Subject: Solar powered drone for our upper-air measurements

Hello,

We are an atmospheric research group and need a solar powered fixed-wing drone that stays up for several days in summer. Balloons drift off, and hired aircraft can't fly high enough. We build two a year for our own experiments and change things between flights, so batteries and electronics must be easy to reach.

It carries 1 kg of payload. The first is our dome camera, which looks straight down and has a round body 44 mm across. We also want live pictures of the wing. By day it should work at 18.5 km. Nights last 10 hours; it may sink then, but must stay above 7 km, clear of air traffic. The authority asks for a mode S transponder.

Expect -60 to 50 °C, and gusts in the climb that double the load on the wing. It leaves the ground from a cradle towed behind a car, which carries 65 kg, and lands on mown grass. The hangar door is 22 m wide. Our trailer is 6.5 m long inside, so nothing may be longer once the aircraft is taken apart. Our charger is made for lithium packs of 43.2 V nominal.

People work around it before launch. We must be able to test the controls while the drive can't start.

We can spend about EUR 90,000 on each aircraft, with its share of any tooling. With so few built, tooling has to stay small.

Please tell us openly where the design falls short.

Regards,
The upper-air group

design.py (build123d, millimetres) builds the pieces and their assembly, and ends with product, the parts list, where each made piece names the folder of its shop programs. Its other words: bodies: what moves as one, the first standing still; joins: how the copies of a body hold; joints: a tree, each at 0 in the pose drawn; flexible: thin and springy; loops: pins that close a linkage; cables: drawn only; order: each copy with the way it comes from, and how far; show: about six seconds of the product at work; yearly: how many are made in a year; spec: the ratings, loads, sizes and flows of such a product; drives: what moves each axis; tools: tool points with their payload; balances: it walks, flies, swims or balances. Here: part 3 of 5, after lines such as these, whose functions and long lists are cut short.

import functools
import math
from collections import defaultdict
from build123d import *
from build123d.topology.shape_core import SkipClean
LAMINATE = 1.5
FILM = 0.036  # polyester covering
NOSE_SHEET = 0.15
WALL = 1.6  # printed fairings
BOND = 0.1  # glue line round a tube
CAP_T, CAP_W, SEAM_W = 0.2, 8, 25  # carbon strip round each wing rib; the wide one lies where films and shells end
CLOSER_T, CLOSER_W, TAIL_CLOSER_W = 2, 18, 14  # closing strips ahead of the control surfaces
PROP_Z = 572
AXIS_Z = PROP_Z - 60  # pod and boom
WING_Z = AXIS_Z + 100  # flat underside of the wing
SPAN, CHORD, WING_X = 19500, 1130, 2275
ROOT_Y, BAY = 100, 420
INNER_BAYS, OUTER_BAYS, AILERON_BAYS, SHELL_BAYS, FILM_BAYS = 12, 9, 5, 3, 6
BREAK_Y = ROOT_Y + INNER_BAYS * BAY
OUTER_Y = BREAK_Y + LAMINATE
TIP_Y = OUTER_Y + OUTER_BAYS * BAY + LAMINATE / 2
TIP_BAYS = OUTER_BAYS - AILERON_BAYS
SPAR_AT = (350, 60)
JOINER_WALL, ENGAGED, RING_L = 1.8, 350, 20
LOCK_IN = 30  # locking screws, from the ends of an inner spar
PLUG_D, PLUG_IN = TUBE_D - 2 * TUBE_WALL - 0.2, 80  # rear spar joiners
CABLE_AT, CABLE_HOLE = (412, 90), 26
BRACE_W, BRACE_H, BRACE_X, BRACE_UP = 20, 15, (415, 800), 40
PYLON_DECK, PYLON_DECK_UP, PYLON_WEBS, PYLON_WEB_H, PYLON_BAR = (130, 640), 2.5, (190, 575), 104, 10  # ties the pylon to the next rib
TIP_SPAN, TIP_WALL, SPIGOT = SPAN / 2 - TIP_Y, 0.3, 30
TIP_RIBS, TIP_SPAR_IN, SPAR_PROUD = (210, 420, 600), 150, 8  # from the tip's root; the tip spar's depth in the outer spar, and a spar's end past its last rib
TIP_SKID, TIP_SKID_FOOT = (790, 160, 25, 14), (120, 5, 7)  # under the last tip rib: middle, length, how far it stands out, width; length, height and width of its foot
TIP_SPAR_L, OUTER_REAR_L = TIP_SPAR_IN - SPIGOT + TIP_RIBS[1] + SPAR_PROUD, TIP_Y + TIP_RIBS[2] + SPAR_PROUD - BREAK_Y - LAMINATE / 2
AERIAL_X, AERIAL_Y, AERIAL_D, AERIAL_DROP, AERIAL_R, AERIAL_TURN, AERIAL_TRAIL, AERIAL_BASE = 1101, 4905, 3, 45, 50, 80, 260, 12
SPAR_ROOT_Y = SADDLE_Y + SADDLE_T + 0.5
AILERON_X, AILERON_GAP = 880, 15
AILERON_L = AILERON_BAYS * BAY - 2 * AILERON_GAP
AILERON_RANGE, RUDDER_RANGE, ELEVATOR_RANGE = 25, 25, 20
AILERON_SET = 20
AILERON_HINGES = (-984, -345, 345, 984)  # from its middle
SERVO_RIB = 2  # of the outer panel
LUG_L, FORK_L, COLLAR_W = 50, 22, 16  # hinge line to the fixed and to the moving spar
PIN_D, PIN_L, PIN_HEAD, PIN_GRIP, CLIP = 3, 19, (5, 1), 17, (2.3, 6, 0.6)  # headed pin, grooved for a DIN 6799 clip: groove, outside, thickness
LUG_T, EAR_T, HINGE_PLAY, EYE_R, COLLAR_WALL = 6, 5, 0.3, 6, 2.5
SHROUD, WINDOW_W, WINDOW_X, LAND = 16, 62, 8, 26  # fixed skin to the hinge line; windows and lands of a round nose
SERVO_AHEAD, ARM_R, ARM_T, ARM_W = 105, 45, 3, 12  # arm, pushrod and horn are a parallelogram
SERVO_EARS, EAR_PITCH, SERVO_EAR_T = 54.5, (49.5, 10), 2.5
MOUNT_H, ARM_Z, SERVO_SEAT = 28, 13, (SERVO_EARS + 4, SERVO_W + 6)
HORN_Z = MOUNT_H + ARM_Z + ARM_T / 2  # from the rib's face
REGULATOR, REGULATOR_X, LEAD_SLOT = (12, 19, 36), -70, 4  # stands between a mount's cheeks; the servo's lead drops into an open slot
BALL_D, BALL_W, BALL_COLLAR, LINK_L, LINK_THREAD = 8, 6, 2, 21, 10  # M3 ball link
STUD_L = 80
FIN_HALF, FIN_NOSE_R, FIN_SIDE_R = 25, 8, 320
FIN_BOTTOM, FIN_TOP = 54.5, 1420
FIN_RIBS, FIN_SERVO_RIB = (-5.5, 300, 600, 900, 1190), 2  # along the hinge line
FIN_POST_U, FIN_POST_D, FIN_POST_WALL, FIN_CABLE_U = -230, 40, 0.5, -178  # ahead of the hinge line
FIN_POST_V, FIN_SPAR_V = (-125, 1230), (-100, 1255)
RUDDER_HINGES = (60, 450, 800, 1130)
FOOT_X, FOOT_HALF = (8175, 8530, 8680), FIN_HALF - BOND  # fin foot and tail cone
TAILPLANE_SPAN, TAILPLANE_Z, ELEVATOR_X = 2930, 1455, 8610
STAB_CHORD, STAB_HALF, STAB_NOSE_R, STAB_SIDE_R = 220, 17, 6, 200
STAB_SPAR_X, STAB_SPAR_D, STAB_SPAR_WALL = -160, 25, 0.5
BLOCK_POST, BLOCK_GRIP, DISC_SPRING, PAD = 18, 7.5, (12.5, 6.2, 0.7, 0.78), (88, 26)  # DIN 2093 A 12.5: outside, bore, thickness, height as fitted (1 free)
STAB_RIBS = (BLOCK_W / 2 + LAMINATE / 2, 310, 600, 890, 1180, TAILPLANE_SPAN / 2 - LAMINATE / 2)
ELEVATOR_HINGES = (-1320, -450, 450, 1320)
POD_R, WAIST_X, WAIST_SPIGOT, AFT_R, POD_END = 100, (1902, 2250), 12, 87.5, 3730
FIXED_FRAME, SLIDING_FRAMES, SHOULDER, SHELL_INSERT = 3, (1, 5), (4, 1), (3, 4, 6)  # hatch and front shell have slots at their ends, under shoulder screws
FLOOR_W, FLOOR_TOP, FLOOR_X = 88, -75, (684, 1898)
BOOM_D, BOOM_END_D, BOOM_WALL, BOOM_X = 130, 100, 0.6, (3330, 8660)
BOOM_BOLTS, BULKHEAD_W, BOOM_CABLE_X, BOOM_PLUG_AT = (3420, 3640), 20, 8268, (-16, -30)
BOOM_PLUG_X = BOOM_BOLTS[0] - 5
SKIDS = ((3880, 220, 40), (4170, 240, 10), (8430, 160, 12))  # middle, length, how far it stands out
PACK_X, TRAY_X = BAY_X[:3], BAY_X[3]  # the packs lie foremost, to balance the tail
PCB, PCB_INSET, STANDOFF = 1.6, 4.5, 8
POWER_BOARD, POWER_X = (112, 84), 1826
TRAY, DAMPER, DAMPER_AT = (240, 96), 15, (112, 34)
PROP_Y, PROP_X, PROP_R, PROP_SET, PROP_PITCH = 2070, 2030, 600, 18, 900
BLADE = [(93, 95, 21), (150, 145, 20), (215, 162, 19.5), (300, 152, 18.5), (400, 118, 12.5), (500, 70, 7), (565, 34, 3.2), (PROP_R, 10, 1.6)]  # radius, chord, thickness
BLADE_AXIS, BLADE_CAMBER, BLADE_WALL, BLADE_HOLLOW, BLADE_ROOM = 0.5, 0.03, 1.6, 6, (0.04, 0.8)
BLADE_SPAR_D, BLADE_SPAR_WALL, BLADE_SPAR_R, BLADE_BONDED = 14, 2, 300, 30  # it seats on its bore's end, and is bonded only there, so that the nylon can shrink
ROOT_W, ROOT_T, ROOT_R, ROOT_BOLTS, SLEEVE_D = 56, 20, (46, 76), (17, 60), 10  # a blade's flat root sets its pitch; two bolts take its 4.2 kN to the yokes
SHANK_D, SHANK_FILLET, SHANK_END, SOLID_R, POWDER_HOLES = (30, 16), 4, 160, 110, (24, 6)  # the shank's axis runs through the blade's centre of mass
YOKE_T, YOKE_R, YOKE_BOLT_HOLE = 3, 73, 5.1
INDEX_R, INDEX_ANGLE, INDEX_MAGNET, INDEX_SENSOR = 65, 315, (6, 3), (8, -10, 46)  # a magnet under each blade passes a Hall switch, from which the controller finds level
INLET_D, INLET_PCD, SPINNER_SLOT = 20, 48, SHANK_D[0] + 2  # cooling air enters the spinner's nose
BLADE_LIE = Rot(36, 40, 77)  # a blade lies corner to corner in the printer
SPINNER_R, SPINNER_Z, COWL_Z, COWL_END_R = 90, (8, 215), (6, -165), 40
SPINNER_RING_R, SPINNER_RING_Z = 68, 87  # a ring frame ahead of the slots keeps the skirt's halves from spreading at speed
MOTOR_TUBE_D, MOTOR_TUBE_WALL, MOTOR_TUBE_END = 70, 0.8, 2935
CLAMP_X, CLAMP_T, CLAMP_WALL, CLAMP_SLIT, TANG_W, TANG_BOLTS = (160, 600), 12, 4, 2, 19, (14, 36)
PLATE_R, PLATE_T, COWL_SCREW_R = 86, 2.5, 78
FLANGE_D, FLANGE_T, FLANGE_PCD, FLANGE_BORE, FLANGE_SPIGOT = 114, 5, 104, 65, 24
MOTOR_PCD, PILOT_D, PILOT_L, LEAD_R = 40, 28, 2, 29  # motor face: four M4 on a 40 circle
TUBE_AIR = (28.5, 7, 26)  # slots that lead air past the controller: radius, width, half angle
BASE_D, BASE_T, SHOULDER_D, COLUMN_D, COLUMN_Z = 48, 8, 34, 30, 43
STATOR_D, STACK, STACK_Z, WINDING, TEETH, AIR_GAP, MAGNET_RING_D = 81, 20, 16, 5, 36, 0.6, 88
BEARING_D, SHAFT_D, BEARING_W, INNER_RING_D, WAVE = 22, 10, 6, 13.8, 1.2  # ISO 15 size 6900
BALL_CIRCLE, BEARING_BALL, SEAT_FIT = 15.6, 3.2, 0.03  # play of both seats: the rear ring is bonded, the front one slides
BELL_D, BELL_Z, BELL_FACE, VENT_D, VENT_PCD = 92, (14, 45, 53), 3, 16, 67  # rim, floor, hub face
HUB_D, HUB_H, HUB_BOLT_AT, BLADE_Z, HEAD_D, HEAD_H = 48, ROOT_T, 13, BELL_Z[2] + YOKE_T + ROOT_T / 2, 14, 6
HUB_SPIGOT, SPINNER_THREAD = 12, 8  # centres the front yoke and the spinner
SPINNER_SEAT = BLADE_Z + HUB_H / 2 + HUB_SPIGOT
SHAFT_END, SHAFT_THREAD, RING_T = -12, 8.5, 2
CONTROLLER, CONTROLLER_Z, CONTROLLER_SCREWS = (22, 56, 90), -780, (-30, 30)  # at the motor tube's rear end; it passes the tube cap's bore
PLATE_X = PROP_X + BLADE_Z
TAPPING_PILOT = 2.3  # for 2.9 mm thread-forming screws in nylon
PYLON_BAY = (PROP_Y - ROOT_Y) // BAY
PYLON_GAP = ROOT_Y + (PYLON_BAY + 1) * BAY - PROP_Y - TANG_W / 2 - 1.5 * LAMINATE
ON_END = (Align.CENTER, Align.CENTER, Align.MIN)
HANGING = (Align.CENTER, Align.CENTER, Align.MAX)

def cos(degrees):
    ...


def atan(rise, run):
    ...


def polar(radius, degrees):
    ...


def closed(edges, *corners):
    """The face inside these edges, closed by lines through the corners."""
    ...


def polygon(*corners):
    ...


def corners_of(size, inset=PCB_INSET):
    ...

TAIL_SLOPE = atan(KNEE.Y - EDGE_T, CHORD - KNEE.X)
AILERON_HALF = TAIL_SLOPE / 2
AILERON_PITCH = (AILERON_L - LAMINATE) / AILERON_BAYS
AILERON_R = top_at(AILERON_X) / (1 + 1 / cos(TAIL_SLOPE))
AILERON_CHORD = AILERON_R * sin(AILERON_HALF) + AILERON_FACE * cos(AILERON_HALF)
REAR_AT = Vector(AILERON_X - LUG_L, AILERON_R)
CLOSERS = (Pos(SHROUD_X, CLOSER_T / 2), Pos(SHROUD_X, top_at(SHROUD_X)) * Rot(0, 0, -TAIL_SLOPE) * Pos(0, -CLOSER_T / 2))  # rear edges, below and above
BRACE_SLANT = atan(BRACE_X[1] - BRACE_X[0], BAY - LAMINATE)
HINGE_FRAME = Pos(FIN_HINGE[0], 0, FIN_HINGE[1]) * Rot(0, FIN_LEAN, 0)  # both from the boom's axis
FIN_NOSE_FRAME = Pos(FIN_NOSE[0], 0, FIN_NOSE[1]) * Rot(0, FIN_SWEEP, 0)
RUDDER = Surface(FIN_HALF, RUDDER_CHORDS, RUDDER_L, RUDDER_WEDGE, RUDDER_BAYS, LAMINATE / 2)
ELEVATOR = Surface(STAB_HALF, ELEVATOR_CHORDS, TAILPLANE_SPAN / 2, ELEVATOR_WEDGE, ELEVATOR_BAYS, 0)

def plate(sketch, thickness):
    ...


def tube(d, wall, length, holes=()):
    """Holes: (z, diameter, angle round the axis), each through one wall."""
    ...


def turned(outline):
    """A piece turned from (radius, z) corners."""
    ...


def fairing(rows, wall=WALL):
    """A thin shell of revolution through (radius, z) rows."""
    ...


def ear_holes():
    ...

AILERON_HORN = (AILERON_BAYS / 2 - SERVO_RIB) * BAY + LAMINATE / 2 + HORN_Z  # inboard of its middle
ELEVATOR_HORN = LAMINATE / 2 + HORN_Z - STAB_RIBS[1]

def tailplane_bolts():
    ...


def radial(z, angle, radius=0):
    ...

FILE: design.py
def flange_outline():
    plug, bore = MOTOR_TUBE_D / 2 - MOTOR_TUBE_WALL - BOND, FLANGE_BORE / 2
    return [(bore, 0), (FLANGE_D / 2, 0), (FLANGE_D / 2, -FLANGE_T), (plug, -FLANGE_T), (plug, 0.7 - FLANGE_T - FLANGE_SPIGOT), (plug - 0.7, -FLANGE_T - FLANGE_SPIGOT), (bore, -FLANGE_T - FLANGE_SPIGOT)]


def on_circle(diameter, count=4, start=45):
    return [tuple(polar(diameter / 2, start + 360 * k / count))[:2] for k in range(count)]


def make_motor_flange():
    with BuildPart() as flange:
        add(turned(flange_outline()))
        with Locations(*on_circle(FLANGE_PCD)):
            Hole(2)  # M4
    return flange.part


def make_motor_plate():
    with BuildSketch() as disc:
        Circle(PLATE_R)
        Circle(PILOT_D / 2 + 0.1, mode=Mode.SUBTRACT)
        for circle, d in ((MOTOR_PCD, 4.5), (FLANGE_PCD, 4.5), (2 * COWL_SCREW_R, 3.4)):
            with Locations(*on_circle(circle)):
                Circle(d / 2, mode=Mode.SUBTRACT)
        with Locations((0, LEAD_R), (0, -LEAD_R)):
            Circle(3.5, mode=Mode.SUBTRACT)
        with Locations(polar(INDEX_R, INDEX_ANGLE)):
            Circle(INDEX_SENSOR[0] / 2 + 0.2, mode=Mode.SUBTRACT)
        for a in (0, 180):
            SlotArc(Edge.make_circle(TUBE_AIR[0], start_angle=a - TUBE_AIR[2], end_angle=a + TUBE_AIR[2]), TUBE_AIR[1], mode=Mode.SUBTRACT)
        for a in (0, 90, 180, 270):
            SlotArc(Edge.make_circle(61, start_angle=a - 17, end_angle=a + 17), 38, mode=Mode.SUBTRACT)  # cooling air
    return plate(disc.sketch, PLATE_T)


def make_cable_bush():
    return turned([(2.6, -PLATE_T), (3.45, -PLATE_T), (3.45, 0), (4.5, 0), (4.5, 1), (2.6, 1)])


def make_index_sensor():
    d, rear, tip = INDEX_SENSOR
    with BuildPart() as sensor:
        add(turned([(0, rear), (d / 2, rear), (d / 2, tip), (0, tip)]))
        with BuildSketch():
            RegularPolygon(6, 6, major_radius=False, rotation=30)
        extrude(amount=11)
    return sensor.part


def make_index_magnet():
    with BuildPart() as magnet:
        Cylinder(INDEX_MAGNET[0] / 2, INDEX_MAGNET[1], align=ON_END)
    return magnet.part


def carrier_outline():
    seat, relief, front = (BEARING_D + SEAT_FIT) / 2, BEARING_D / 2 - 2.2, COLUMN_Z - BEARING_W - WAVE
    return [(seat + 0.3, -PILOT_L), (PILOT_D / 2 - 0.5, -PILOT_L), (PILOT_D / 2, 0.5 - PILOT_L), (PILOT_D / 2, 0), (BASE_D / 2, 0), (BASE_D / 2, BASE_T), (SHOULDER_D / 2, BASE_T),
            (SHOULDER_D / 2, STACK_Z), (COLUMN_D / 2 - 0.02, STACK_Z), (COLUMN_D / 2 - 0.02, COLUMN_Z - 0.7), (COLUMN_D / 2 - 0.72, COLUMN_Z), (seat + 0.3, COLUMN_Z), (seat, COLUMN_Z - 0.3),
            (seat, front), (relief, front), (relief, BEARING_W - PILOT_L), (seat, BEARING_W - PILOT_L), (seat, 0.3 - PILOT_L)]


def make_stator_carrier():
    with BuildPart() as carrier:
        add(turned(carrier_outline()))
        with Locations(*on_circle(MOTOR_PCD)):
            Cylinder(2, BASE_T, align=ON_END, mode=Mode.SUBTRACT)  # M4
    return carrier.part


def make_motor_stator():
    with BuildPart() as stator:
        with BuildSketch():
            Circle(STATOR_D / 2)
            Circle(COLUMN_D / 2, mode=Mode.SUBTRACT)
            with PolarLocations(STATOR_D / 2, TEETH):
                Rectangle(4, 1.6, mode=Mode.SUBTRACT)
        extrude(amount=STACK)
        with BuildSketch(Plane.XY.offset(-WINDING)):
            with PolarLocations(31, TEETH, start_angle=180 / TEETH):
                Rectangle(14, 3.8)
        extrude(amount=STACK + 2 * WINDING)
    return stator.part


def make_magnet_ring():
    with BuildPart() as ring:
        with BuildSketch():
            Circle(MAGNET_RING_D / 2 - 0.02)
            Circle(STATOR_D / 2 + AIR_GAP, mode=Mode.SUBTRACT)
            with PolarLocations(STATOR_D / 2 + AIR_GAP, 42):
                Rectangle(3, 0.8, mode=Mode.SUBTRACT)
        extrude(amount=STACK)
    return ring.part


def bell_outline():
    rim, floor, face = BELL_Z
    seat, bore = MAGNET_RING_D / 2, SHAFT_D / 2
    return [(bore, floor), (seat - 1.5, floor), (seat - 1.5, STACK_Z + STACK), (seat, STACK_Z + STACK), (seat, rim + 0.5), (seat + 0.5, rim), (BELL_D / 2, rim),
            (BELL_D / 2, floor + BELL_FACE - 1), (BELL_D / 2 - 1, floor + BELL_FACE), (HUB_D / 2, floor + BELL_FACE), (HUB_D / 2, face), (bore + 0.5, face), (bore, face - 0.5)]


def hub_bolts():
    return [(i * HUB_BOLT_AT, j * HUB_BOLT_AT) for i in (-1, 1) for j in (-1, 1)]


def make_rotor_bell():
    with BuildPart() as bell:
        add(turned(bell_outline()))
        with Locations(*on_circle(VENT_PCD, 8, 22.5)):
            Cylinder(VENT_D / 2, 2 * BELL_Z[2], mode=Mode.SUBTRACT)
        with Locations(*hub_bolts()):
            Cylinder(2, 2 * BELL_Z[2], mode=Mode.SUBTRACT)  # M4
    return bell.part


def shaft_outline():
    r, face = SHAFT_D / 2, BELL_Z[2]
    return [(0, SHAFT_END), (r - 0.8, SHAFT_END), (r, SHAFT_END + 0.8), (r, face), (HEAD_D / 2 - 0.02, face), (HEAD_D / 2 - 0.02, face + HEAD_H - 0.5), (HEAD_D / 2 - 0.52, face + HEAD_H), (0, face + HEAD_H)]


def make_motor_shaft():
    return turned(shaft_outline())


def make_bearing_spacer():
    return tube(INNER_RING_D, (INNER_RING_D - SHAFT_D) / 2 - 0.05, COLUMN_Z + PILOT_L - 2 * BEARING_W)


def make_thrust_ring():
    return tube(INNER_RING_D, (INNER_RING_D - SHAFT_D) / 2 - 0.05, RING_T)


def hub_outline():
    r, pilot, depth, top = HUB_D / 2, HEAD_D / 2, HEAD_H - YOKE_T + 0.5, HUB_H + HUB_SPIGOT
    return [(0, depth), (pilot, depth), (pilot, 0.4), (pilot + 0.4, 0), (r, 0), (r, HUB_H - 0.7), (r - 0.7, HUB_H), (pilot - 0.02, HUB_H), (pilot - 0.02, top - 0.7), (pilot - 0.72, top), (0, top)]


def make_propeller_hub():
    with BuildPart() as hub:
        add(turned(hub_outline()))
        with Locations(*hub_bolts()):
            Hole(2.25)
        with Locations((0, 0, HUB_H + HUB_SPIGOT)):
            Hole(2, SPINNER_THREAD)  # M4 for the spinner
            Hole(1.65, SPINNER_THREAD + 4)
    return hub.part


def root_bolts():
    return [(i * ROOT_BOLTS[0], j * ROOT_BOLTS[1]) for i in (-1, 1) for j in (-1, 1)]


def make_yoke():
    """One on either face of the hub; between them the blades' pulls cancel."""
    with BuildSketch() as yoke:
        RectangleRounded(ROOT_W - 2, 2 * YOKE_R, 10)
        Circle(HEAD_D / 2, mode=Mode.SUBTRACT)
        for places, d in ((hub_bolts(), 4.5), (root_bolts(), YOKE_BOLT_HOLE), (((0, INDEX_R), (0, -INDEX_R)), INDEX_MAGNET[0] + BOND)):
            with Locations(*places):
                Circle(d / 2, mode=Mode.SUBTRACT)
        with Locations(*[(0, s * (HUB_D / 2 + ROOT_R[0]) / 2) for s in (-1, 1)]):
            SlotOverall(30, 20, mode=Mode.SUBTRACT)  # air for the bell's vents
    return plate(yoke.sketch, YOKE_T)


def make_root_sleeve():
    return tube(SLEEVE_D, (SLEEVE_D - 5.3) / 2, ROOT_T)


def make_blade_spar():
    return tube(BLADE_SPAR_D, BLADE_SPAR_WALL, BLADE_SPAR_R - ROOT_R[0])


def blade_section(radius, chord, thick, inset=0):
    """Cambered section at the pitch angle of its radius; with an inset, the room inside it."""
    def half(u):
        return 5 * thick * (0.2969 * math.sqrt(u) - 0.126 * u - 0.3516 * u ** 2 + 0.2843 * u ** 3 - 0.1036 * u ** 4) + 0.4 * u - inset

    def point(u, side):
        camber = 4 * BLADE_CAMBER * chord * (u * (1 - u) - BLADE_AXIS * (1 - BLADE_AXIS))
        flat = polar((u - BLADE_AXIS) * chord, -pitch) + polar(camber + side * half(u), 90 - pitch)
        return Plane(BLADE_LIE).from_local_coords((flat.X, flat.Y, radius))

    pitch, (front, rear) = atan(PROP_PITCH, 2 * math.pi * radius), BLADE_ROOM if inset else (0, 1)
    us = [front + (rear - front) * (1 - cos(9 * k)) for k in range(11)]
    backs, faces = ([point(u, side) for u in us] for side in (1, -1))
    if inset:
        return Wire([Edge.make_spline(backs), Edge.make_line(backs[-1], faces[-1]), Edge.make_spline(faces[::-1]), Edge.make_line(faces[0], backs[0])])
    points = backs[:0:-1] + faces
    return Wire([Edge.make_spline(points, parameters=list(range(len(points)))), Edge.make_line(points[-1], points[0])])


@functools.cache
def blade_root():
    """Flat root, shank, and the tab that fills the spinner's slot; z is the radius, y points forward."""
    back, cuff = BLADE_Z - SPINNER_Z[0], SHANK_D[0] / 2 + SHANK_FILLET + 0.5
    with BuildPart() as root:
        with Locations(Rot(-90, 0, 0) * Pos(0, 0, -BLADE_Z)):
            add(spinner_body(0) - spinner_body(1.5 * WALL))
        Box(SPINNER_SLOT - 1.2, back, PROP_R, align=(Align.CENTER, Align.MAX, Align.MIN), mode=Mode.INTERSECT)
        with BuildSketch(Plane.YZ):
            add(polygon((0, ROOT_R[1] - 2), (-20, ROOT_R[1] - 2), (2 - back, SPINNER_R - 4), (2 - back, SPINNER_R - 2), (0, SPINNER_R - 3)))
        extrude(amount=WALL, both=True)
        with Locations((0, 0, ROOT_R[0])):
            Box(ROOT_W, ROOT_T, ROOT_R[1] - ROOT_R[0], align=ON_END)
        with BuildSketch(Plane.XZ):
            add(polygon((0, ROOT_R[1] - 2), (cuff, ROOT_R[1] - 2), (cuff, BLADE[0][0] + 2), (SHANK_D[1] / 2, SHANK_END), (0, SHANK_END)))
            with Locations((SHANK_D[0] / 2, ROOT_R[1])):
                RectangleRounded(cuff, BLADE[0][0] - ROOT_R[1], SHANK_FILLET, align=Align.MIN, mode=Mode.SUBTRACT)
        revolve(axis=Axis.Z)
        with Locations(*[Pos(s * ROOT_BOLTS[0], 0, ROOT_BOLTS[1]) * Rot(90, 0, 0) for s in (-1, 1)]):
            Cylinder(SLEEVE_D / 2 + BOND, ROOT_T, mode=Mode.SUBTRACT)
    return root.part


@functools.cache
def make_right_blade():
    with BuildPart() as web:
        with Locations(BLADE_LIE):
            Cylinder(BLADE_SPAR_D / 2 + BOND + BLADE_WALL, BLADE_SPAR_R + 4, align=ON_END)
            Box(BLADE_WALL, PROP_R, PROP_R, rotation=(0, 0, -atan(PROP_PITCH, 2 * math.pi * BLADE_SPAR_R)), align=ON_END)
            Box(PROP_R, PROP_R, SOLID_R, align=ON_END)
    with BuildPart() as blade:
        add(Solid.make_loft([blade_section(*row) for row in BLADE]))
        room = Solid.make_loft([blade_section(*row, BLADE_WALL) for row in BLADE[:BLADE_HOLLOW]])
        add(room - web.part, mode=Mode.SUBTRACT)
        with Locations(BLADE_LIE):
            add(blade_root())
            Cylinder(BLADE_SPAR_D / 2 + BOND, BLADE_SPAR_R, align=ON_END, mode=Mode.SUBTRACT)
            Cylinder(BLADE_SPAR_D / 2 + 1.5 * BOND, BLADE_SPAR_R - BLADE_BONDED, align=ON_END, mode=Mode.SUBTRACT)
            Cylinder(2.5, BLADE_SPAR_R + 8, align=ON_END, mode=Mode.SUBTRACT)  # vents the bore
        with Locations(*[BLADE_LIE * Pos(polar(s * POWDER_HOLES[0], -atan(PROP_PITCH, 2 * math.pi * BLADE[0][0]))) * Pos(0, 0, BLADE[0][0] - 1) for s in (-1, 1)]):
            Cylinder(POWDER_HOLES[1] / 2, SOLID_R - BLADE[0][0] + 2, align=ON_END, mode=Mode.SUBTRACT)
    return blade.part


def make_left_blade():
    with BuildPart() as blade:
        add(make_right_blade())
        mirror(about=Plane.XZ, mode=Mode.REPLACE)
    return blade.part


def spinner_body(inset):
    base, tip = SPINNER_Z
    rows = [(SPINNER_R - 1, base), (SPINNER_R, 40), (85, 80), (70, 125), (44, 172), (18, 202), (6, tip - 2)]
    with BuildPart() as body:
        with BuildSketch(Plane.XZ):
            add(closed([Edge.make_spline([Vector(r - inset * (1 + z / 400), z) for r, z in rows])], (0, tip - 2), (0, base)))
        revolve(axis=Axis.Z)
    return body.part


def make_spinner():
    seat, pilot = SPINNER_SEAT, HEAD_D / 2 + 0.15
    with BuildPart() as core:
        add(turned([(0, seat), (pilot, seat), (pilot, seat - 7), (pilot + 3, seat - 7), (pilot + 3, seat + 7), (6, seat + 11), (6, SPINNER_Z[1]), (0, SPINNER_Z[1])]))
        with Locations((0, 0, seat + 3)):
            for turn in (45, 135):
                Box(2 * SPINNER_R, 1.2, 24, rotation=(0, 0, turn), align=ON_END)
        with BuildSketch(Plane.XY.offset(SPINNER_RING_Z)):
            Circle(SPINNER_R)
            Circle(SPINNER_RING_R, mode=Mode.SUBTRACT)
        extrude(amount=WALL)
    with BuildPart() as spinner:
        add(spinner_body(0))
        add(spinner_body(WALL) - core.part, mode=Mode.SUBTRACT)
        with BuildSketch(Plane.XZ):
            SlotCenterToCenter(2 * BLADE_Z, SPINNER_SLOT, rotation=90)
        extrude(amount=2 * SPINNER_R, both=True, mode=Mode.SUBTRACT)
        with Locations((0, 0, SPINNER_Z[1])):
            CounterBoreHole(2.25, 4.25, SPINNER_Z[1] - seat - 4)
            with Locations(*on_circle(INLET_PCD)):
                Hole(INLET_D / 2, 50)
    return spinner.part


def make_cowl():
    front, rear = COWL_Z
    with BuildPart() as cowl:
        add(fairing([(SPINNER_R - 1, front), (SPINNER_R - 3, -14), (74, -55), (54, -110), (COWL_END_R, rear)]))
        for a in (45, 135, 225, 315):
            with Locations(Rot(0, 0, a) * Pos(COWL_SCREW_R, 0, -PLATE_T)):
                Cylinder(4, 11, align=HANGING)
                Box(SPINNER_R - COWL_SCREW_R - 3.2, 6, 11, align=(Align.MIN, Align.CENTER, Align.MAX))
                Hole(TAPPING_PILOT / 2, 11)
    return cowl.part


def make_motor_controller():
    """Its round back lies in the bottom of the motor tube."""
    bore = MOTOR_TUBE_D / 2 - MOTOR_TUBE_WALL
    with BuildPart() as controller:
        Cylinder(bore, CONTROLLER[2])
        with Locations((0, -bore, 0)):
            Box(*CONTROLLER, align=(Align.CENTER, Align.MIN, Align.CENTER), mode=Mode.INTERSECT)
        with Locations((CONTROLLER[0] / 2, CONTROLLER[1] / 2 - bore, 0)):
            with GridLocations(1, 6, 1, 7):
                Box(10, 3, CONTROLLER[2], mode=Mode.SUBTRACT)
        with Locations(*[radial(z, 270, bore) for z in CONTROLLER_SCREWS]):
            Hole(1.5, 6)  # M3
    return controller.part


# ---- Standard parts ----

def screw(d, length, head_d, head_h, key, domed=False):
    with BuildPart() as part:
        Cylinder(head_d / 2, head_h, align=ON_END)
        fillet(part.edges().sort_by(Axis.Z)[-1], head_h * (0.75 if domed else 0.1))
        Cylinder(d / 2, length, align=HANGING)
        with BuildSketch(Plane.XY.offset(head_h)):
            RegularPolygon(key / 2, 6, major_radius=False)
        extrude(amount=-head_h * 0.55, mode=Mode.SUBTRACT)
    return part.part


def make_cap_screw(d, length):
    return screw(d, length, {3: 5.5, 4: 7, 5: 8.5, 6: 10}[d], d, {3: 2.5, 4: 3, 5: 4, 6: 5}[d])


def make_button_screw(d, length):
    return screw(d, length, 1.9 * d, 0.55 * d, {3: 2, 4: 2.5, 5: 3}[d], domed=True)


def make_tapping_screw():
    return screw(2.9, 9.5, 5.5, 2.4, 2, domed=True)


def make_nut(d, flats, height):
    with BuildPart() as nut:
        with BuildSketch():
            RegularPolygon(flats / 2, 6, major_radius=False)
            Circle(d / 2, mode=Mode.SUBTRACT)
        extrude(amount=height)
    return nut.part


def make_hinge_pin():
    r, groove, (head_d, head_h), end = PIN_D / 2, CLIP[0] / 2, PIN_HEAD, PIN_GRIP + CLIP[2] + 0.04
    return turned([(0, head_h), (head_d / 2, head_h), (head_d / 2, 0), (r, 0), (r, -PIN_GRIP), (groove, -PIN_GRIP), (groove, -end), (r, -end), (r, 0.4 - PIN_L), (r - 0.4, -PIN_L), (0, -PIN_L)])


def make_hinge_clip():
    groove, outside, thickness = CLIP
    with BuildPart() as clip:
        with BuildSketch():
            Circle(outside / 2)
            Circle(groove / 2, mode=Mode.SUBTRACT)
            Rectangle(outside, 0.84 * groove, align=(Align.MIN, Align.CENTER), mode=Mode.SUBTRACT)
        extrude(amount=thickness)
    return clip.part


def make_stud():
    with BuildPart() as stud:
        Cylinder(1.5, STUD_L, align=HANGING)
    return stud.part


HEXAGON_STANDOFF_M = 3  # thread, major diameter
HEXAGON_STANDOFF_L = STANDOFF  # length
HEXAGON_STANDOFF_AF = 5.5  # width across flats
HEXAGON_STANDOFF_DEPTH = 4.0  # thread depth from each end; half of L where it runs right through


def make_hexagon_standoff_standoff():
    up = (Align.CENTER, Align.CENTER, Align.MIN)
    with BuildPart() as standoff:
        Cylinder(0.59 * HEXAGON_STANDOFF_AF, HEXAGON_STANDOFF_L, align=up)
        chamfer(standoff.edges().filter_by(GeomType.CIRCLE), 0.08 * HEXAGON_STANDOFF_AF)  # turned ends, which cut the hexagon's corners
        with BuildSketch():
            RegularPolygon(HEXAGON_STANDOFF_AF / 2, 6, major_radius=False, rotation=30)
        extrude(amount=HEXAGON_STANDOFF_L, mode=Mode.INTERSECT)
        with Locations((0, 0, 0), (0, 0, HEXAGON_STANDOFF_L - HEXAGON_STANDOFF_DEPTH)):
            Cylinder(HEXAGON_STANDOFF_M / 2, HEXAGON_STANDOFF_DEPTH, align=up, mode=Mode.SUBTRACT)  # threads, at their major diameter
    return standoff.part


def make_insert(d, outside, length):
    with BuildPart() as insert:
        Cylinder(outside / 2, length, align=HANGING)
        Hole(d / 2)
    return insert.part


def make_disc_spring():
    outside, bore, thickness, height = DISC_SPRING
    return turned([(outside / 2, 0), (outside / 2, thickness), (bore / 2, height), (bore / 2, height - thickness)])


def make_shoulder_screw():
    """Its shoulder seats on the insert, and the shell slides under its head."""
    with BuildPart() as part:
        add(screw(3, SHOULDER[1] + 5, 8, 1.6, 2, domed=True))
        Cylinder(SHOULDER[0] / 2, SHOULDER[1], align=HANGING)
    return part.part


def make_bearing_inner_ring():
    with BuildPart() as ring:
        add(tube(INNER_RING_D, (INNER_RING_D - SHAFT_D) / 2, BEARING_W))
        with Locations((0, 0, BEARING_W / 2)):
            Torus(BALL_CIRCLE / 2, BEARING_BALL / 2 + 0.02, mode=Mode.SUBTRACT)  # raceway
    return ring.part


def make_bearing_outer_ring():
    shield, race = INNER_RING_D / 2 + 0.1, BEARING_D / 2 - 1.9
    with BuildPart() as ring:
        add(turned([(race, 0), (BEARING_D / 2, 0), (BEARING_D / 2, BEARING_W), (race, BEARING_W), (race, BEARING_W - 0.3), (shield, BEARING_W - 0.3), (shield, 0.3), (race, 0.3)]))
        with Locations((0, 0, BEARING_W / 2)):
            Torus(BALL_CIRCLE / 2, BEARING_BALL / 2)  # the balls
    return ring.part


def make_wave_washer():
    rise = (WAVE - 0.3) / 2
    inner, outer = (Edge.make_spline([(*tuple(polar(d / 2, a))[:2], rise * (1 + cos(3 * a))) for a in range(0, 360, 10)], periodic=True) for d in (17.8, 21.6))
    with BuildPart() as washer:
        extrude(Face.make_surface_from_curves(inner, outer), amount=0.3, dir=(0, 0, 1))
    return washer.part

# ---- Where each copy goes, what holds it, and in which order ----

PLACES, BODIES = defaultdict(list), defaultdict(list, airframe=[])
JOINS, JOINTS, LOOPS, DRIVES, CABLES = [], [], [], [], []
SIDES = {1: "right", -1: "left"}
X, Y, Z = Vector(1, 0, 0), Vector(0, 1, 0), Vector(0, 0, 1)
FLIPPED = Rot(180, 0, 0)
FLAT = Rot(-90, 0, 0)  # lays a plate's z along the frame's y
POD_FRAME = Plane((0, 0, AXIS_Z), x_dir=(0, 1, 0), z_dir=(1, 0, 0)).location
WING_FRAME = Plane((WING_X, 0, WING_Z), x_dir=(1, 0, 0), z_dir=(0, -1, 0)).location
DRIVE_FRAME = Plane((PLATE_X, PROP_Y, PROP_Z), x_dir=(0, -1, 0), z_dir=(-1, 0, 0)).location
TAILPLANE_FRAME = Plane((ELEVATOR_X, 0, AXIS_Z + TAILPLANE_Z), x_dir=(1, 0, 0), z_dir=(0, 1, 0)).location
BOOM_FRAME = Pos(0, 0, AXIS_Z)


class Bench:
    """Steps of assembly, written in a frame of the right side; side -1 builds the mirror image."""

    def __init__(self, frame, side=1, steps=None, body="airframe"):
        self.frame, self.side, self.steps, self.body = frame, side, [] if steps is None else steps, body

    def at(self, frame=Location(), body=None):
        return Bench(self.frame * frame, self.side, self.steps, body or self.body)

    def aside(self):
        return Bench(self.frame, self.side, body=self.body)

    def point(self, *at):
        p = Plane(self.frame).from_local_coords(Vector(*at))
        return [round(v, 3) for v in (p.X, self.side * p.Y, p.Z)]

    def way(self, along):
        p = Plane(self.frame)
        v = (p.from_local_coords(Vector(along)) - p.origin).normalized()
        return [round(c, 6) for c in (v.X, self.side * v.Y, v.Z)]

    def axis(self, along=Z):
        return [self.side * c for c in self.way(along)]

    def lay(self, name, place=Location(), across="z"):
        """One copy. across: the piece's own axis along which it is symmetric."""
        p = Plane(self.frame * place)
        if self.side < 0:
            origin, x, z = (Vector(v.X, -v.Y, v.Z) for v in (p.origin, p.x_dir, p.z_dir))
            p = Plane(origin, -x if across == "x" else x, -z if across == "z" else z)
        PLACES[name].append(p.location)
        BODIES[self.body].append(f"{name}-{len(PLACES[name])}")
        return BODIES[self.body][-1]

    def step(self, copies, way=None, travel=0, **words):
        self.steps.append({"put": list(copies), **({"from": self.way(way), "travel": travel} if way else {}), **words})

    def put(self, name, places=Location(), way=None, travel=0, on=(), across="z", join="glue", **words):
        """A step that puts one copy or several, each joined to the copies in on."""
        copies = [self.lay(name, place, across) for place in (places if isinstance(places, list) else [places])]
        self.step(copies, way, travel, **words)
        JOINS.extend([copy, other, join] for copy in copies for other in on)
        return copies if isinstance(places, list) else copies[0]

    def screws(self, name, places, travel=20, **words):
        """Each from along its own z; those that point one way go in one step."""
        ways, copies = defaultdict(list), []
        for place in places:
            ways[tuple(round(v, 5) for v in Plane(place).z_dir)].append(place)
        for way, alike in ways.items():
            copies += self.put(name, alike, Vector(way), travel, across="y", **words)
        return copies

    def fit(self, name, group, way=None, travel=0):
        self.steps.append({"group": name, "steps": group.steps})
        self.step(["@" + name], way, travel)

    def via(self, *points):
        return [Vector(self.point(*at)) for at in points]


def bond(copy, others):
    JOINS.extend([copy, other, "glue"] for other in others)


def mount_board(bench, name, size, plate_t):
    """A board on four standoffs, on a plate whose face is z = 0."""
    holes = corners_of(size)
    bench.put("Standoff", [Pos(*at) for at in holes], Z, 20, across="y")
    bench.screws("Board screw, thread lock", [Pos(*at, -plate_t) * FLIPPED for at in holes])
    copy = bench.put(name, Pos(0, 0, STANDOFF), Z, 40, across="x")
    bench.screws("Board screw, thread lock", [Pos(*at, STANDOFF + PCB) for at in holes])
    return copy


def thread_on(bench, spar, items, travel):
    """Threads (z, piece) on a spar in turn, and bonds them; gives the copies by z."""
    return {z: bench.put(name, Pos(0, 0, z), Z, travel, on=[spar]) for z, name in sorted(items)}


def fit_servo(bench, name, mount, rib_z, turn, out):
    """A servo and its regulator in their mount, the arm parallel to the horn. The bench's z is the hinge line."""
    unit = bench.at(Pos(-SERVO_AHEAD, 0, rib_z + LAMINATE / 2 + MOUNT_H))
    path = [list(Vector(unit.way(Z)) * (MOUNT_H + 2)), list(Vector(unit.way(out)) * 100)]
    bench.put("Servo regulator", Pos(REGULATOR_X, 0, rib_z + LAMINATE), on=[mount], across="y", path=path)
    unit.put("Servo plate", Pos(0, 0, -LAMINATE / 2), path=path)
    case, arm = unit.lay("Servo case", across="y"), unit.at(body=f"{name} arm").lay("Servo arm", Rot(0, 0, turn), across="x")
    unit.step([case, arm], path=path)
    unit.screws("Tapping screw", [Pos(*at, SERVO_EAR_T) for at in ear_holes()])
    return case, arm


def fit_hatch(bench, name, film, rib_z, half):
    bench.put(name, Pos(-SERVO_AHEAD, -half - FILM - NOSE_SHEET / 2, rib_z) * Rot(90, 0, 0), -Y, 40, on=[film], across="x")


def fit_pushrod(bench, name, servo, rib_z, turn, limits):
    """The rod between the servo's arm and the horn, with the joints of both."""
    z = rib_z + LAMINATE / 2 + HORN_Z + ARM_T / 2 + BALL_COLLAR + BALL_W / 2
    eye = polar(ARM_R, turn - 90)
    rod = bench.aside().at(Pos(eye.X - SERVO_AHEAD, eye.Y, z), body=f"{name} rod")
    stud = rod.put("Pushrod stud", Pos((SERVO_AHEAD + STUD_L) / 2, 0, 0) * Rot(0, 90, 0), across="y")
    rod.put("Pushrod", Pos(LINK_L, 0, 0) * Rot(0, 90, 0), X, 90, on=[stud], across="y")
    ends = (Location(), -X, f"{name} arm"), (Pos(SERVO_AHEAD, 0, 0) * Rot(0, 0, 180), X, name)
    for place, way, body in ends:
        rod.step([rod.lay("Ball link socket", place), rod.at(body=body).lay("Ball link ball", place, across="y")], way, 15)
    bench.fit(f"{name} pushrod", rod, Z, 30)
    for place, _, body in ends:
        rod_end = bench.at(Pos(eye.X - SERVO_AHEAD, eye.Y, z) * place, body=body)
        rod_end.screws("Link screw, thread lock", [Pos(0, 0, BALL_W / 2)])
    axis = bench.axis(-Z)
    JOINTS.extend([{"name": f"{name} servo", "type": "hinge", "on": "airframe", "moves": f"{name} arm", "at": bench.point(-SERVO_AHEAD, 0, z), "axis": axis, "range": limits},
                   {"name": f"{name} rod", "type": "hinge", "on": f"{name} arm", "moves": f"{name} rod", "at": rod.point(0, 0, 0), "axis": axis},
                   {"name": name, "type": "hinge", "on": "airframe", "moves": name, "at": bench.point(0, 0, z), "axis": axis, "range": limits}])
    LOOPS.append({"between": [f"{name} rod", name], "at": rod.point(SERVO_AHEAD, 0, 0), "axis": axis})
    DRIVES.append({"joint": f"{name} servo", "by": list(servo), "rated": 2, "peak": 5, "speed": 60})


def pin_hinges(bench, places):
    """Each pin goes in through the window in the round nose, is pushed along the hinge line to its head, and takes a clip."""
    along, out = Vector(bench.way(Z)) * (PIN_L + 1), Vector(bench.way((-0.12, 1, 0))) * 60
    for z in places:
        head = z + LUG_T / 2 + HINGE_PLAY + EAR_T
        bench.put("Hinge pin", Pos(0, 0, head), across="y", path=[list(along), list(out)])
        bench.put("Hinge clip", Pos(0, 0, head - PIN_GRIP - CLIP[2]) * Rot(0, 0, -90), Y, 60, across="y")


def fill_edge(bench, name, places, ribs):
    """A length of trailing edge between each two ribs."""
    edges = bench.put(name, places, X, 40)
    for k, edge in enumerate(edges):
        bond(edge, ribs[k:k + 2])
    return edges


def wing_edges(panel, stations, ribs):
    return fill_edge(panel, "Trailing edge", [Pos(CHORD, 0, -y - BAY / 2) for y in stations[:-1]], ribs)


def build_aileron(wing, name, turn):
    frame = wing.aside().at(Rot(0, 0, turn), body=name)
    spar = frame.put("Aileron spar", Pos(FORK_L, 0, -AILERON_L / 2), across="y")
    stations = [(k - AILERON_BAYS / 2) * AILERON_PITCH for k in range(AILERON_BAYS + 1)]
    on = thread_on(frame, spar, [*((z, "Aileron rib") for z in stations), *((z, "Hinge fork") for z in AILERON_HINGES), (AILERON_HORN, "Horn")], AILERON_L + 20)
    ribs = [on[z] for z in stations]
    edges = fill_edge(frame, "Aileron trailing edge", [Pos(AILERON_CHORD, 0, z + AILERON_PITCH / 2) for z in stations[:-1]], ribs)
    nose = frame.put("Aileron nose", Location(), -X, 80, on=ribs, across="y")
    for s in (-1, 1):
        face = Rot(0, 0, -s * AILERON_HALF) * Pos(0, s * (AILERON_R + FILM / 2), 0) * FLAT
        frame.put("Aileron film", face, Y * s, 80, on=[*ribs, *edges, nose])
    return frame


def cover_bays(bench, first_y, caps, edges, lower, upper, modules):
    """Film above and below a run of ribs, bonded to their caps and to the edges, and a module on each bay that has one."""
    bays = len(caps) - 1
    if lower:
        under = bench.put(lower, Pos(0, -FILM / 2, -first_y) * FLAT, -Y, 100, on=caps + edges)
    if upper:
        film = bench.put(upper, Pos(0, 0, -first_y - bays * BAY / 2), Y, 150, on=caps + edges)
        for k, module in enumerate(modules):
            if module:
                bench.put(module, Pos(0, 0, -first_y - (k + 0.5) * BAY), Y, 150, on=[film])
    return under if lower else film


def close_bays(bench, first_y, spar, ribs, skip=(), aileron_bays=0):
    """Diagonal braces in a zigzag, nose riblets, the ribs' caps and the leading edge shells; gives caps and shells."""
    bays, caps = len(ribs) - 1, []
    for k in range(bays):
        if k not in skip:
            slant = Rot(0, BRACE_SLANT * (1 if k % 2 else -1), 0) * (Rot(0, 0, 180) if k % 2 else Location())
            bench.put("Brace", Pos(sum(BRACE_X) / 2, BRACE_UP, -first_y - (k + 0.5) * BAY) * slant, Y, 120, on=ribs[k:k + 2], across="y")
    riblets = bench.put("Outer riblet" if aileron_bays else "Inner riblet", [Pos(0, 0, -first_y - (k + 0.5) * BAY) for k in range(bays)], -X, 60, on=[spar])
    for k, rib in enumerate(ribs):
        seam = k % SHELL_BAYS == 0 or k == aileron_bays
        name = (("Rib cap", "Seam cap"), ("Short rib cap", "Short seam cap"))[k < aileron_bays][seam]
        inward = ((k == 0) - (k == bays)) * (SEAM_W - LAMINATE) / 2  # flush with the panel's end
        caps.append(bench.put(name, Pos(0, 0, -first_y - k * BAY - inward), -X, CHORD, on=[rib]))
    return caps, [bench.put("Leading edge", Pos(0, 0, -first_y - (k + SHELL_BAYS / 2) * BAY), -X, 320, on=caps[k:k + SHELL_BAYS + 1] + riblets[k:k + SHELL_BAYS]) for k in range(0, bays, SHELL_BAYS)]


def build_inner_panel(side):
    panel = Bench(WING_FRAME, side)
    spar = panel.put("Inner spar", Pos(*SPAR_AT, -SPAR_ROOT_Y) * Rot(0, 180, 0), across="x")
    stations = [ROOT_Y + k * BAY for k in range(INNER_BAYS + 1)]
    pylon = [PROP_Y + s * (TANG_W + LAMINATE) / 2 for s in (-1, 1)]
    on = {y: panel.put("Pylon rib" if y in pylon else "Inner rib", Pos(0, 0, -y), -Z, BREAK_Y + 20 - y, on=[spar]) for y in sorted(stations + pylon)}
    ribs = [on[y] for y in stations]
    panel.put("Inner rear spar", Pos(REAR_AT) * Pos(0, 0, -BREAK_Y - LAMINATE / 2), -Z, BREAK_Y, on=on.values(), across="x")
    panel.put("Wing socket", Pos(*CABLE_AT, -BREAK_Y + LAMINATE / 2) * FLIPPED, Z, 30, on=ribs[-1:], across="y")
    tied, between = [on[pylon[1]], ribs[PYLON_BAY + 1]], (LAMINATE + PYLON_GAP) / 2 - stations[PYLON_BAY + 1]
    deck = panel.put("Pylon deck", Pos(sum(PYLON_DECK) / 2, PYLON_DECK_UP + LAMINATE / 2, between) * FLAT, -Y, 30, on=tied, across="y")
    panel.put("Pylon web", [Pos(x, PYLON_DECK_UP + LAMINATE + PYLON_WEB_H / 2, between) * Rot(0, 90, 0) for x in PYLON_WEBS], Y, 130, on=[*tied, deck])
    caps, shells = close_bays(panel, ROOT_Y, spar, ribs, skip=[PYLON_BAY])
    bond(shells[PYLON_BAY // SHELL_BAYS], [on[y] for y in pylon])
    edges = wing_edges(panel, stations, ribs)
    rims = {0: edges[:FILM_BAYS] + shells[:2] + [on[y] for y in pylon], FILM_BAYS: edges[FILM_BAYS:] + shells[2:]}
    cover_bays(panel, ROOT_Y, caps[:FILM_BAYS + 1], rims[0], "Root lower film", None, [])
    film = cover_bays(panel, stations[FILM_BAYS], caps[FILM_BAYS:], rims[FILM_BAYS], "Middle lower film", None, [])
    clamps = panel.put("Motor clamp", [Pos(x, PROP_Z - WING_Z, -PROP_Y) * Rot(0, 90, 0) for x in CLAMP_X], -Y, 100)
    panel.screws("Plate screw, thread lock", [Pos(x, up, s * (TANG_W / 2 + LAMINATE) - PROP_Y) * Rot(90 - 90 * s, 0, 0) for s in (-1, 1) for x in CLAMP_X for up in TANG_BOLTS], 12)
    for k in (0, FILM_BAYS):
        cover_bays(panel, stations[k], caps[k:k + FILM_BAYS + 1], rims[k], None, "Inner upper film", ["Solar module"] * FILM_BAYS)
    if side < 0:
        under = Pos(AERIAL_X, -FILM, -AERIAL_Y) * FLAT
        base = panel.put("Aerial base", under, -Y, 30, on=[film], across="y")
        panel.put("Aerial", under * Pos(0, 0, -2), -Y, 30, on=[base], across="y")
    return panel, clamps


def frame_tip(panel, spar, rear, last_rib):
    """The tip's spar and ribs; gives the ribs."""
    root = panel.put("Tip rib", Pos(0, 0, -TIP_Y - LAMINATE / 2), -Z, TIP_SPAN, on=[spar, rear, last_rib])
    plug = panel.aside().at(Pos(*SPAR_AT, TIP_SPAR_IN - TIP_Y - SPIGOT) * Rot(0, 180, 0))
    front = plug.put("Tip spar", across="x")
    plug.put("Tip spar disc", Pos(0, 0, TIP_SPAR_IN - SPIGOT), -Z, TIP_SPAR_IN, on=[front, spar])
    plug.put("Tip spar disc", Pos(0, 0, SPAR_PROUD), -Z, 30, on=[front, spar])
    panel.fit(f"{SIDES[panel.side]} tip spar", plug, -Z, TIP_SPAR_IN + 20)
    return [root, *(panel.put(f"Raked rib {k + 1}", Pos(0, 0, -TIP_Y - y), -Z, TIP_SPAN - y, on=(rear, front)[:1 + (k < 2)]) for k, y in enumerate(TIP_RIBS))]


def build_outer_panel(side):
    name, panel = f"{SIDES[side]} aileron", Bench(WING_FRAME, side)
    middle = OUTER_Y + AILERON_BAYS * BAY / 2
    hinge = panel.at(Pos(AILERON_X, AILERON_R, -middle))
    spar = panel.put("Outer spar", Pos(*SPAR_AT, ENGAGED - BREAK_Y) * Rot(0, 180, 0), across="x")
    panel.put("Spar ring", [Pos(*SPAR_AT, -y) * Rot(0, 0, 180) for y in (BREAK_Y + LAMINATE / 2 - LOCK_IN, BREAK_Y - ENGAGED + RING_L)], Z, ENGAGED + 20, on=[spar])
    stations = [OUTER_Y + k * BAY for k in range(OUTER_BAYS + 1)]
    ribs = [panel.put("Short rib" if 0 < k < AILERON_BAYS else "Outer rib", Pos(0, 0, -y), -Z, TIP_Y + 2 * SPIGOT - y, on=[spar]) for k, y in enumerate(stations)]
    lugs = hinge.put("Hinge lug", [Pos(0, 0, z) for z in AILERON_HINGES], X, 60)  # held in the jig while the rear spar slides through them
    turn, rib_z = -AILERON_HALF - side * AILERON_SET, middle - stations[SERVO_RIB]
    mount = hinge.put("Servo mount", Pos(0, 0, rib_z + LAMINATE / 2), Y, 80, on=[ribs[SERVO_RIB]], across="y")
    rear = panel.put("Outer rear spar", Pos(REAR_AT) * Pos(0, 0, -BREAK_Y - LAMINATE / 2) * Rot(0, 180, 0), -Z, OUTER_REAR_L, on=[*ribs, *lugs, mount], across="x")
    panel.put("Rear joiner", Pos(REAR_AT) * Pos(0, 0, -BREAK_Y - SPAR_ROOT_Y - PLUG_IN), Z, 200, on=[rear], across="y")
    closers = [panel.put("Wing closing strip", Pos(0, 0, -middle) * place * Rot(90, 0, 0), way, 30, on=ribs[:AILERON_BAYS + 1]) for place, way in zip(CLOSERS, (-Y, polar(1, 90 - TAIL_SLOPE)))]
    tip_ribs = frame_tip(panel, spar, rear, ribs[-1])
    caps, shells = close_bays(panel, OUTER_Y, spar, ribs, aileron_bays=AILERON_BAYS)
    edges = wing_edges(panel, stations[AILERON_BAYS:], ribs[AILERON_BAYS:])
    servo = fit_servo(hinge, name, mount, rib_z, turn, Y)
    hinge.fit(name, build_aileron(hinge, name, turn), X, 100)
    pin_hinges(hinge.at(Rot(0, 0, turn), body=name), AILERON_HINGES)
    film = cover_bays(panel, OUTER_Y, caps[:AILERON_BAYS + 1], shells[:2] + closers[:1], "Servo lower film", None, [])
    cover_bays(panel, OUTER_Y, caps[:AILERON_BAYS + 1], shells[:2] + closers[1:], None, "Short upper film", [None] + ["Narrow solar module"] * (AILERON_BAYS - 1))
    outer = cover_bays(panel, stations[AILERON_BAYS], caps[AILERON_BAYS:], edges + shells[1:], "Outer lower film", f"{SIDES[side].title()} outer upper film", ["Solar module"] * 2 + [None] * (TIP_BAYS - 2))
    fit_hatch(hinge, "Servo hatch", film, rib_z, AILERON_R)
    fit_pushrod(hinge, name, servo, rib_z, turn, [-AILERON_RANGE - side * AILERON_SET, AILERON_RANGE - side * AILERON_SET])
    shell = panel.put(f"{SIDES[side].title()} wing tip", Pos(0, 0, -TIP_Y - BOND) * FLAT, Y, 150, on=tip_ribs, across="y")
    under = panel.put("Tip film", Pos(0, -1.5 * FILM, -TIP_Y - BOND) * FLAT, -Y, 50, on=[*tip_ribs, shell, outer])
    panel.put("Tip skid", Pos(TIP_SKID[0], -2 * FILM, -TIP_Y - TIP_RIBS[-1]), -Y, 50, on=[under, tip_ribs[-1]])
    return panel, film


def build_propeller(rotor):
    """It is balanced on a mandrel in the hub's pilot, with paint on the lighter blade."""
    propeller, face = rotor.aside().at(Pos(0, 0, BLADE_Z)), ROOT_T / 2 + YOKE_T
    yoke = propeller.put("Yoke", Pos(0, 0, YOKE_T / 2 - face), across="y")
    propeller.put("Index magnet", [Pos(0, s * INDEX_R, -face) for s in (-1, 1)], -Z, 10, on=[yoke], across="y")
    propeller.screws("Blade bolt", [Pos(*at, -face) * FLIPPED for at in root_bolts()], 40)
    propeller.put("Propeller hub", Pos(0, 0, -ROOT_T / 2), Z, 40, across="y")
    up = Plane((0, 0, 0), x_dir=(-1, 0, 0), z_dir=(0, 1, 0)).location
    for turn in (0, 180):
        half = propeller.aside().at(Rot(0, 0, turn))
        blade = half.put(f"{SIDES[rotor.side].title()} propeller blade", up * BLADE_LIE.inverse(), across="y")
        half.put("Blade spar", up * Pos(0, 0, ROOT_R[0]), -Y, BLADE_SPAR_R, on=[blade], across="y")
        half.put("Root sleeve", [Pos(*at, -ROOT_T / 2) for at in root_bolts() if at[1] > 0], Z, 30, on=[blade], across="y")
        propeller.fit(f"{rotor.body} blade at {turn}", half, Z, 80)
    propeller.put("Yoke", Pos(0, 0, face - YOKE_T / 2), Z, 30, across="y")
    propeller.screws("Blade nut", [Pos(*at, face) for at in root_bolts()])
    return propeller


def mate(bench, place, wall, travel=20):
    """A socket bonded in a wall, and its plug."""
    bench.screws("Lead socket", [place], travel, on=[wall])
    bench.screws("Lead plug", [place], travel)


def build_drive(side):
    name, drive = f"{SIDES[side]} propeller", Bench(DRIVE_FRAME, side)
    rotor = drive.at(Rot(0, 0, PROP_SET), body=name)
    tube_ = drive.put("Motor tube", Pos(0, 0, PLATE_X - MOTOR_TUBE_END), across="x")
    drive.put("Tube cap", Pos(0, 0, PLATE_X - MOTOR_TUBE_END), -Z, 20, on=[tube_], across="y")
    drive.put("Motor flange", Pos(0, 0, -PLATE_T), Z, 40, on=[tube_], across="y")
    drive.put("Motor controller", Pos(0, 0, CONTROLLER_Z), across="z", path=[list(Vector(drive.way(Y)) * 6), list(Vector(drive.way(-Z)) * (2 * CONTROLLER[2]))])
    drive.screws("Board screw, thread lock", [radial(CONTROLLER_Z + z, 270, MOTOR_TUBE_D / 2) for z in CONTROLLER_SCREWS])
    motor = drive.aside()
    carrier = motor.put("Stator carrier", across="y")
    stator = motor.put("Motor stator", Pos(0, 0, STACK_Z), Z, 50, on=[carrier], across="y")
    turning = motor.at(Rot(0, 0, PROP_SET), body=name)
    motor.put("Wave washer", Pos(0, 0, COLUMN_Z - BEARING_W - WAVE), Z, 20, across="y")
    for z, way in ((-PILOT_L, -Z), (COLUMN_Z - BEARING_W, Z)):
        rings = motor.lay("Bearing outer ring", Pos(0, 0, z), "y"), turning.lay("Bearing inner ring", Pos(0, 0, z), "y")
        motor.step(rings, way, 20)
        if way == -Z:
            bond(rings[0], [carrier])
            turning.put("Bearing spacer", Pos(0, 0, BEARING_W - PILOT_L), Z, 50, across="y")
    turning.put("Thrust ring", Pos(0, 0, COLUMN_Z), Z, 10, across="y")
    spindle = turning.aside()
    bell = spindle.put("Rotor bell", across="y")
    magnets = spindle.put("Magnet ring", Pos(0, 0, STACK_Z), -Z, 30, on=[bell], across="y")
    spindle.put("Motor shaft", Location(), Z, 80, across="y")
    motor.fit(f"{name} rotor", spindle, Z, 80)
    turning.put("Thrust ring", Pos(0, 0, -PILOT_L - RING_T), -Z, 20, across="y")
    turning.put("Shaft nut, thread lock", Pos(0, 0, -PILOT_L - RING_T) * FLIPPED, -Z, 20, across="y")
    back = motor.aside()
    back.put("Cable bush", [Pos(0, s * LEAD_R, 0) for s in (-1, 1)], Z, 10, on=[back.put("Motor plate", Pos(0, 0, -PLATE_T / 2))], across="x")
    index = Rot(0, 0, INDEX_ANGLE) * Pos(INDEX_R, 0, 0)
    back.screws("Index sensor", [index])
    back.screws("Sensor nut, thread lock", [index * Pos(0, 0, -PLATE_T) * FLIPPED * Rot(0, 0, 30)])
    motor.fit(f"{name} motor plate", back, -Z, 20)
    motor.screws("Plate screw, thread lock", [Pos(*at, -PLATE_T) * FLIPPED for at in on_circle(MOTOR_PCD)])
    drive.fit(f"{name} motor", motor, Z, 30)
    drive.screws("Plate screw, thread lock", [Pos(*at) for at in on_circle(FLANGE_PCD)], 70)
    drive.put("Cowl", Location(), -Z, MOTOR_TUBE_END - PLATE_X + 30, across="y")
    drive.screws("Tapping screw", [Pos(*at) for at in on_circle(2 * COWL_SCREW_R)])
    mate(drive, Pos(0, MOTOR_TUBE_D / 2 + 2, PLATE_X - WING_X - CABLE_AT[0]) * FLAT, tube_)
    rotor.fit(name, build_propeller(rotor), Z, 80)
    rotor.screws("Hub screw, thread lock", [Pos(*at, BLADE_Z + ROOT_T / 2 + YOKE_T) for at in hub_bolts()], 50)
    rotor.put("Spinner", Location(), Z, 100, across="y")
    rotor.screws("Spinner screw, thread lock", [Pos(0, 0, SPINNER_SEAT + 4)], 150)
    JOINTS.append({"name": name, "type": "hinge", "on": "airframe", "moves": name, "at": drive.point(0, 0, BLADE_Z), "axis": drive.axis(-Z)})
    DRIVES.append({"joint": name, "by": [stator, magnets], "rated": 3, "peak": 5, "speed": 2200 * 6})
    return drive, tube_


def build_surface(fixed, name, surface, halves, stations, hinges, horn):
    """Rudder or elevator; halves are the frames of its one or two tapered lengths."""
    frame, word = fixed.aside().at(body=name), name.title()
    start = -surface.length * (len(halves) - 1)
    spar = frame.put(f"{word} spar", Pos(FORK_L, 0, start), across="y")
    on = thread_on(frame, spar, [*((z, f"{word} rib {k + 1}") for z, k in stations), *((z, "Hinge fork") for z in hinges), (horn, "Horn")], surface.length - start + 20)
    nose = frame.put(f"{word} nose", Pos(0, 0, (start + surface.length) / 2), -X, 80, on=[on[z] for z, _ in stations])
    for half, way in zip(halves, (1, -1)):
        ribs = [on[way * z] for z in surface.ribs]
        bench = frame.at(half * surface.edge)
        edges = fill_edge(frame.at(half), f"{word} trailing edge", [surface.edge * Pos(0, 0, (z + surface.pitch / 2) / cos(surface.sweep)) for z in surface.ribs[:-1]], ribs)
        for s in (1, -1):
            bench.put(f"{word} {SIDES[s]} film", Location(), Y * s, 80, on=[*ribs, *edges, nose])
    fixed.fit(name, frame, X, 100)
    pin_hinges(fixed.at(body=name), hinges)


def close_rear(bench, name, half, ribs):
    """A closing strip in the ribs' notches on either side."""
    return {s: bench.put(name, Pos(-SHROUD, s * (half - CLOSER_T / 2), 0) * Rot(90, 0, 0), Y * s, 30, on=ribs) for s in (-1, 1)}


def build_tailplane():
    tail = Bench(TAILPLANE_FRAME)
    half = TAILPLANE_SPAN / 2
    spar = tail.put("Stabiliser spar", Pos(STAB_SPAR_X, 0, -half))
    stations = sorted(s * z for z in STAB_RIBS for s in (-1, 1))
    on = thread_on(tail, spar, [*((z, "Stabiliser rib") for z in stations), (0, "Tailplane block")], TAILPLANE_SPAN + 20)
    lugs = tail.put("Hinge lug", [Pos(0, 0, z) for z in ELEVATOR_HINGES], X, 60)
    rib_z = -STAB_RIBS[1]
    mount = tail.put("Servo mount", Pos(0, 0, rib_z + LAMINATE / 2), Y, 60, on=[on[rib_z]])
    tail.put("Stabiliser rear spar", Pos(-LUG_L, 0, -half), Z, TAILPLANE_SPAN + 20, on=[*on.values(), *lugs, mount])
    ribs = [on[z] for z in stations]
    nose = tail.put("Stabiliser leading edge", Pos(-STAB_CHORD, 0, 0), -X, 120, on=ribs)
    closers = close_rear(tail, "Stabiliser closing strip", STAB_HALF, ribs)
    servo = fit_servo(tail, "elevator", mount, rib_z, 0, -Y)
    elevator_ribs = [(0, 0), *((s * z, k) for k, z in enumerate(ELEVATOR.ribs) if k for s in (-1, 1))]
    build_surface(tail, "elevator", ELEVATOR, (Location(), FLIPPED), elevator_ribs, ELEVATOR_HINGES, ELEVATOR_HORN)
    films = {s: tail.put(f"Stabiliser {word} film", Pos(0, s * (STAB_HALF + FILM / 2), 0) * Rot(90, 0, 0), Y * s, 60, on=[*ribs, nose, closers[s]]) for word, s in (("upper", -1), ("lower", 1))}
    fit_hatch(tail, "Servo hatch", films[-1], rib_z, STAB_HALF)
    fit_pushrod(tail, "elevator", servo, rib_z, 0, [-ELEVATOR_RANGE, ELEVATOR_RANGE])
    return tail


def build_tail():
    boom = Bench(BOOM_FRAME)
    along = Bench(POD_FRAME, steps=boom.steps)
    tube_ = along.put("Boom", Pos(0, 0, BOOM_X[0]))
    for x in BOOM_BOLTS[::-1]:
        bulkhead = along.put("Boom bulkhead", Pos(0, 0, x), -Z, x - BOOM_X[0] + 20, on=[tube_])
    mate(along, Pos(*BOOM_PLUG_AT, BOOM_PLUG_X) * FLIPPED, bulkhead, 120)
    collar = along.put("Boom collar", Pos(0, 0, POD_END), Z, BOOM_X[1] - POD_END + 20, on=[tube_])
    for name, host, (x, *_) in zip(("Front skid", "Rear skid"), (collar, tube_), SKIDS):
        along.put(name, Pos(0, 0, x), -Y, 40, on=[host])
    foot = boom.put("Fin foot", Pos(FOOT_X[0], 0, 0), X, 520, on=[tube_])
    along.put("Tail skid", Pos(0, 0, SKIDS[2][0]), -Y, 40, on=[foot])
    boom.put("Tail cone", Pos(FOOT_X[0], 0, 0), X, 160, on=[tube_, foot])
    fin = boom.at(HINGE_FRAME)
    post = fin.put("Fin post", Pos(FIN_POST_U, 0, FIN_POST_V[0]), Z, 150, on=[foot])
    rear = fin.put("Fin rear spar", Pos(-LUG_L, 0, FIN_SPAR_V[0]), Z, 150, on=[foot])
    rib_z = FIN_RIBS[FIN_SERVO_RIB]
    on = thread_on(fin, rear, [*((v, f"Fin rib {k + 1}") for k, v in enumerate(FIN_RIBS)), *((v, "Hinge lug") for v in RUDDER_HINGES), (rib_z + LAMINATE / 2, "Servo mount")], FIN_TOP)
    bond(on[rib_z + LAMINATE / 2], [on[rib_z]])
    ribs = [on[v] for v in FIN_RIBS]
    bond(post, ribs)
    cap = boom.aside().at(Pos(ELEVATOR_X, 0, FIN_TOP))
    block = cap.put("Fin cap", on=[post, rear])
    cap.put("Threaded insert", [Pos(*at, TAILPLANE_Z - STAB_HALF - FIN_TOP) for at in tailplane_bolts()], Z, 20, on=[block], join="press")
    fin.fit("fin cap", cap, Z, 100)
    nose = boom.put("Fin leading edge", FIN_NOSE_FRAME, -X, 160, on=ribs)
    closers = close_rear(fin, "Fin closing strip", FIN_HALF, ribs)
    servo = fit_servo(fin, "rudder", on[rib_z + LAMINATE / 2], rib_z, 0, -Y)
    build_surface(fin, "rudder", RUDDER, (Location(),), [(v, k) for k, v in enumerate(RUDDER.ribs)], RUDDER_HINGES, rib_z + LAMINATE / 2 + HORN_Z)
    films = {s: fin.put(f"Fin {word} film", Pos(0, s * (FIN_HALF + FILM / 2), 0) * Rot(90, 0, 0), Y * s, 60, on=[*ribs, nose, closers[s], foot, block]) for s, word in SIDES.items()}
    fit_hatch(fin, "Fin servo hatch", films[-1], rib_z, FIN_HALF)
    fit_pushrod(fin, "rudder", servo, rib_z, 0, [-RUDDER_RANGE, RUDDER_RANGE])
    boom.fit("tailplane", build_tailplane(), Z, 60)
    seats = [Pos(ELEVATOR_X + x, y, TAILPLANE_Z - STAB_HALF + BLOCK_GRIP) for x, y in tailplane_bolts()]
    boom.put("Disc spring", seats, Z, 40)
    boom.screws("Tailplane bolt, thread lock", [seat * Pos(0, 0, DISC_SPRING[3]) for seat in seats], 60)
    return boom


LEVEL = Plane((0, 0, 0), x_dir=(0, 0, 1), z_dir=(0, 1, 0)).location  # a level plate in the pod: x aft, y right, z up
TRAY_FRAME = POD_FRAME * Pos(0, FLOOR_TOP + DAMPER + LAMINATE, TRAY_X) * LEVEL
POWER_FRAME = POD_FRAME * Pos(0, FLOOR_TOP, POWER_X) * LEVEL
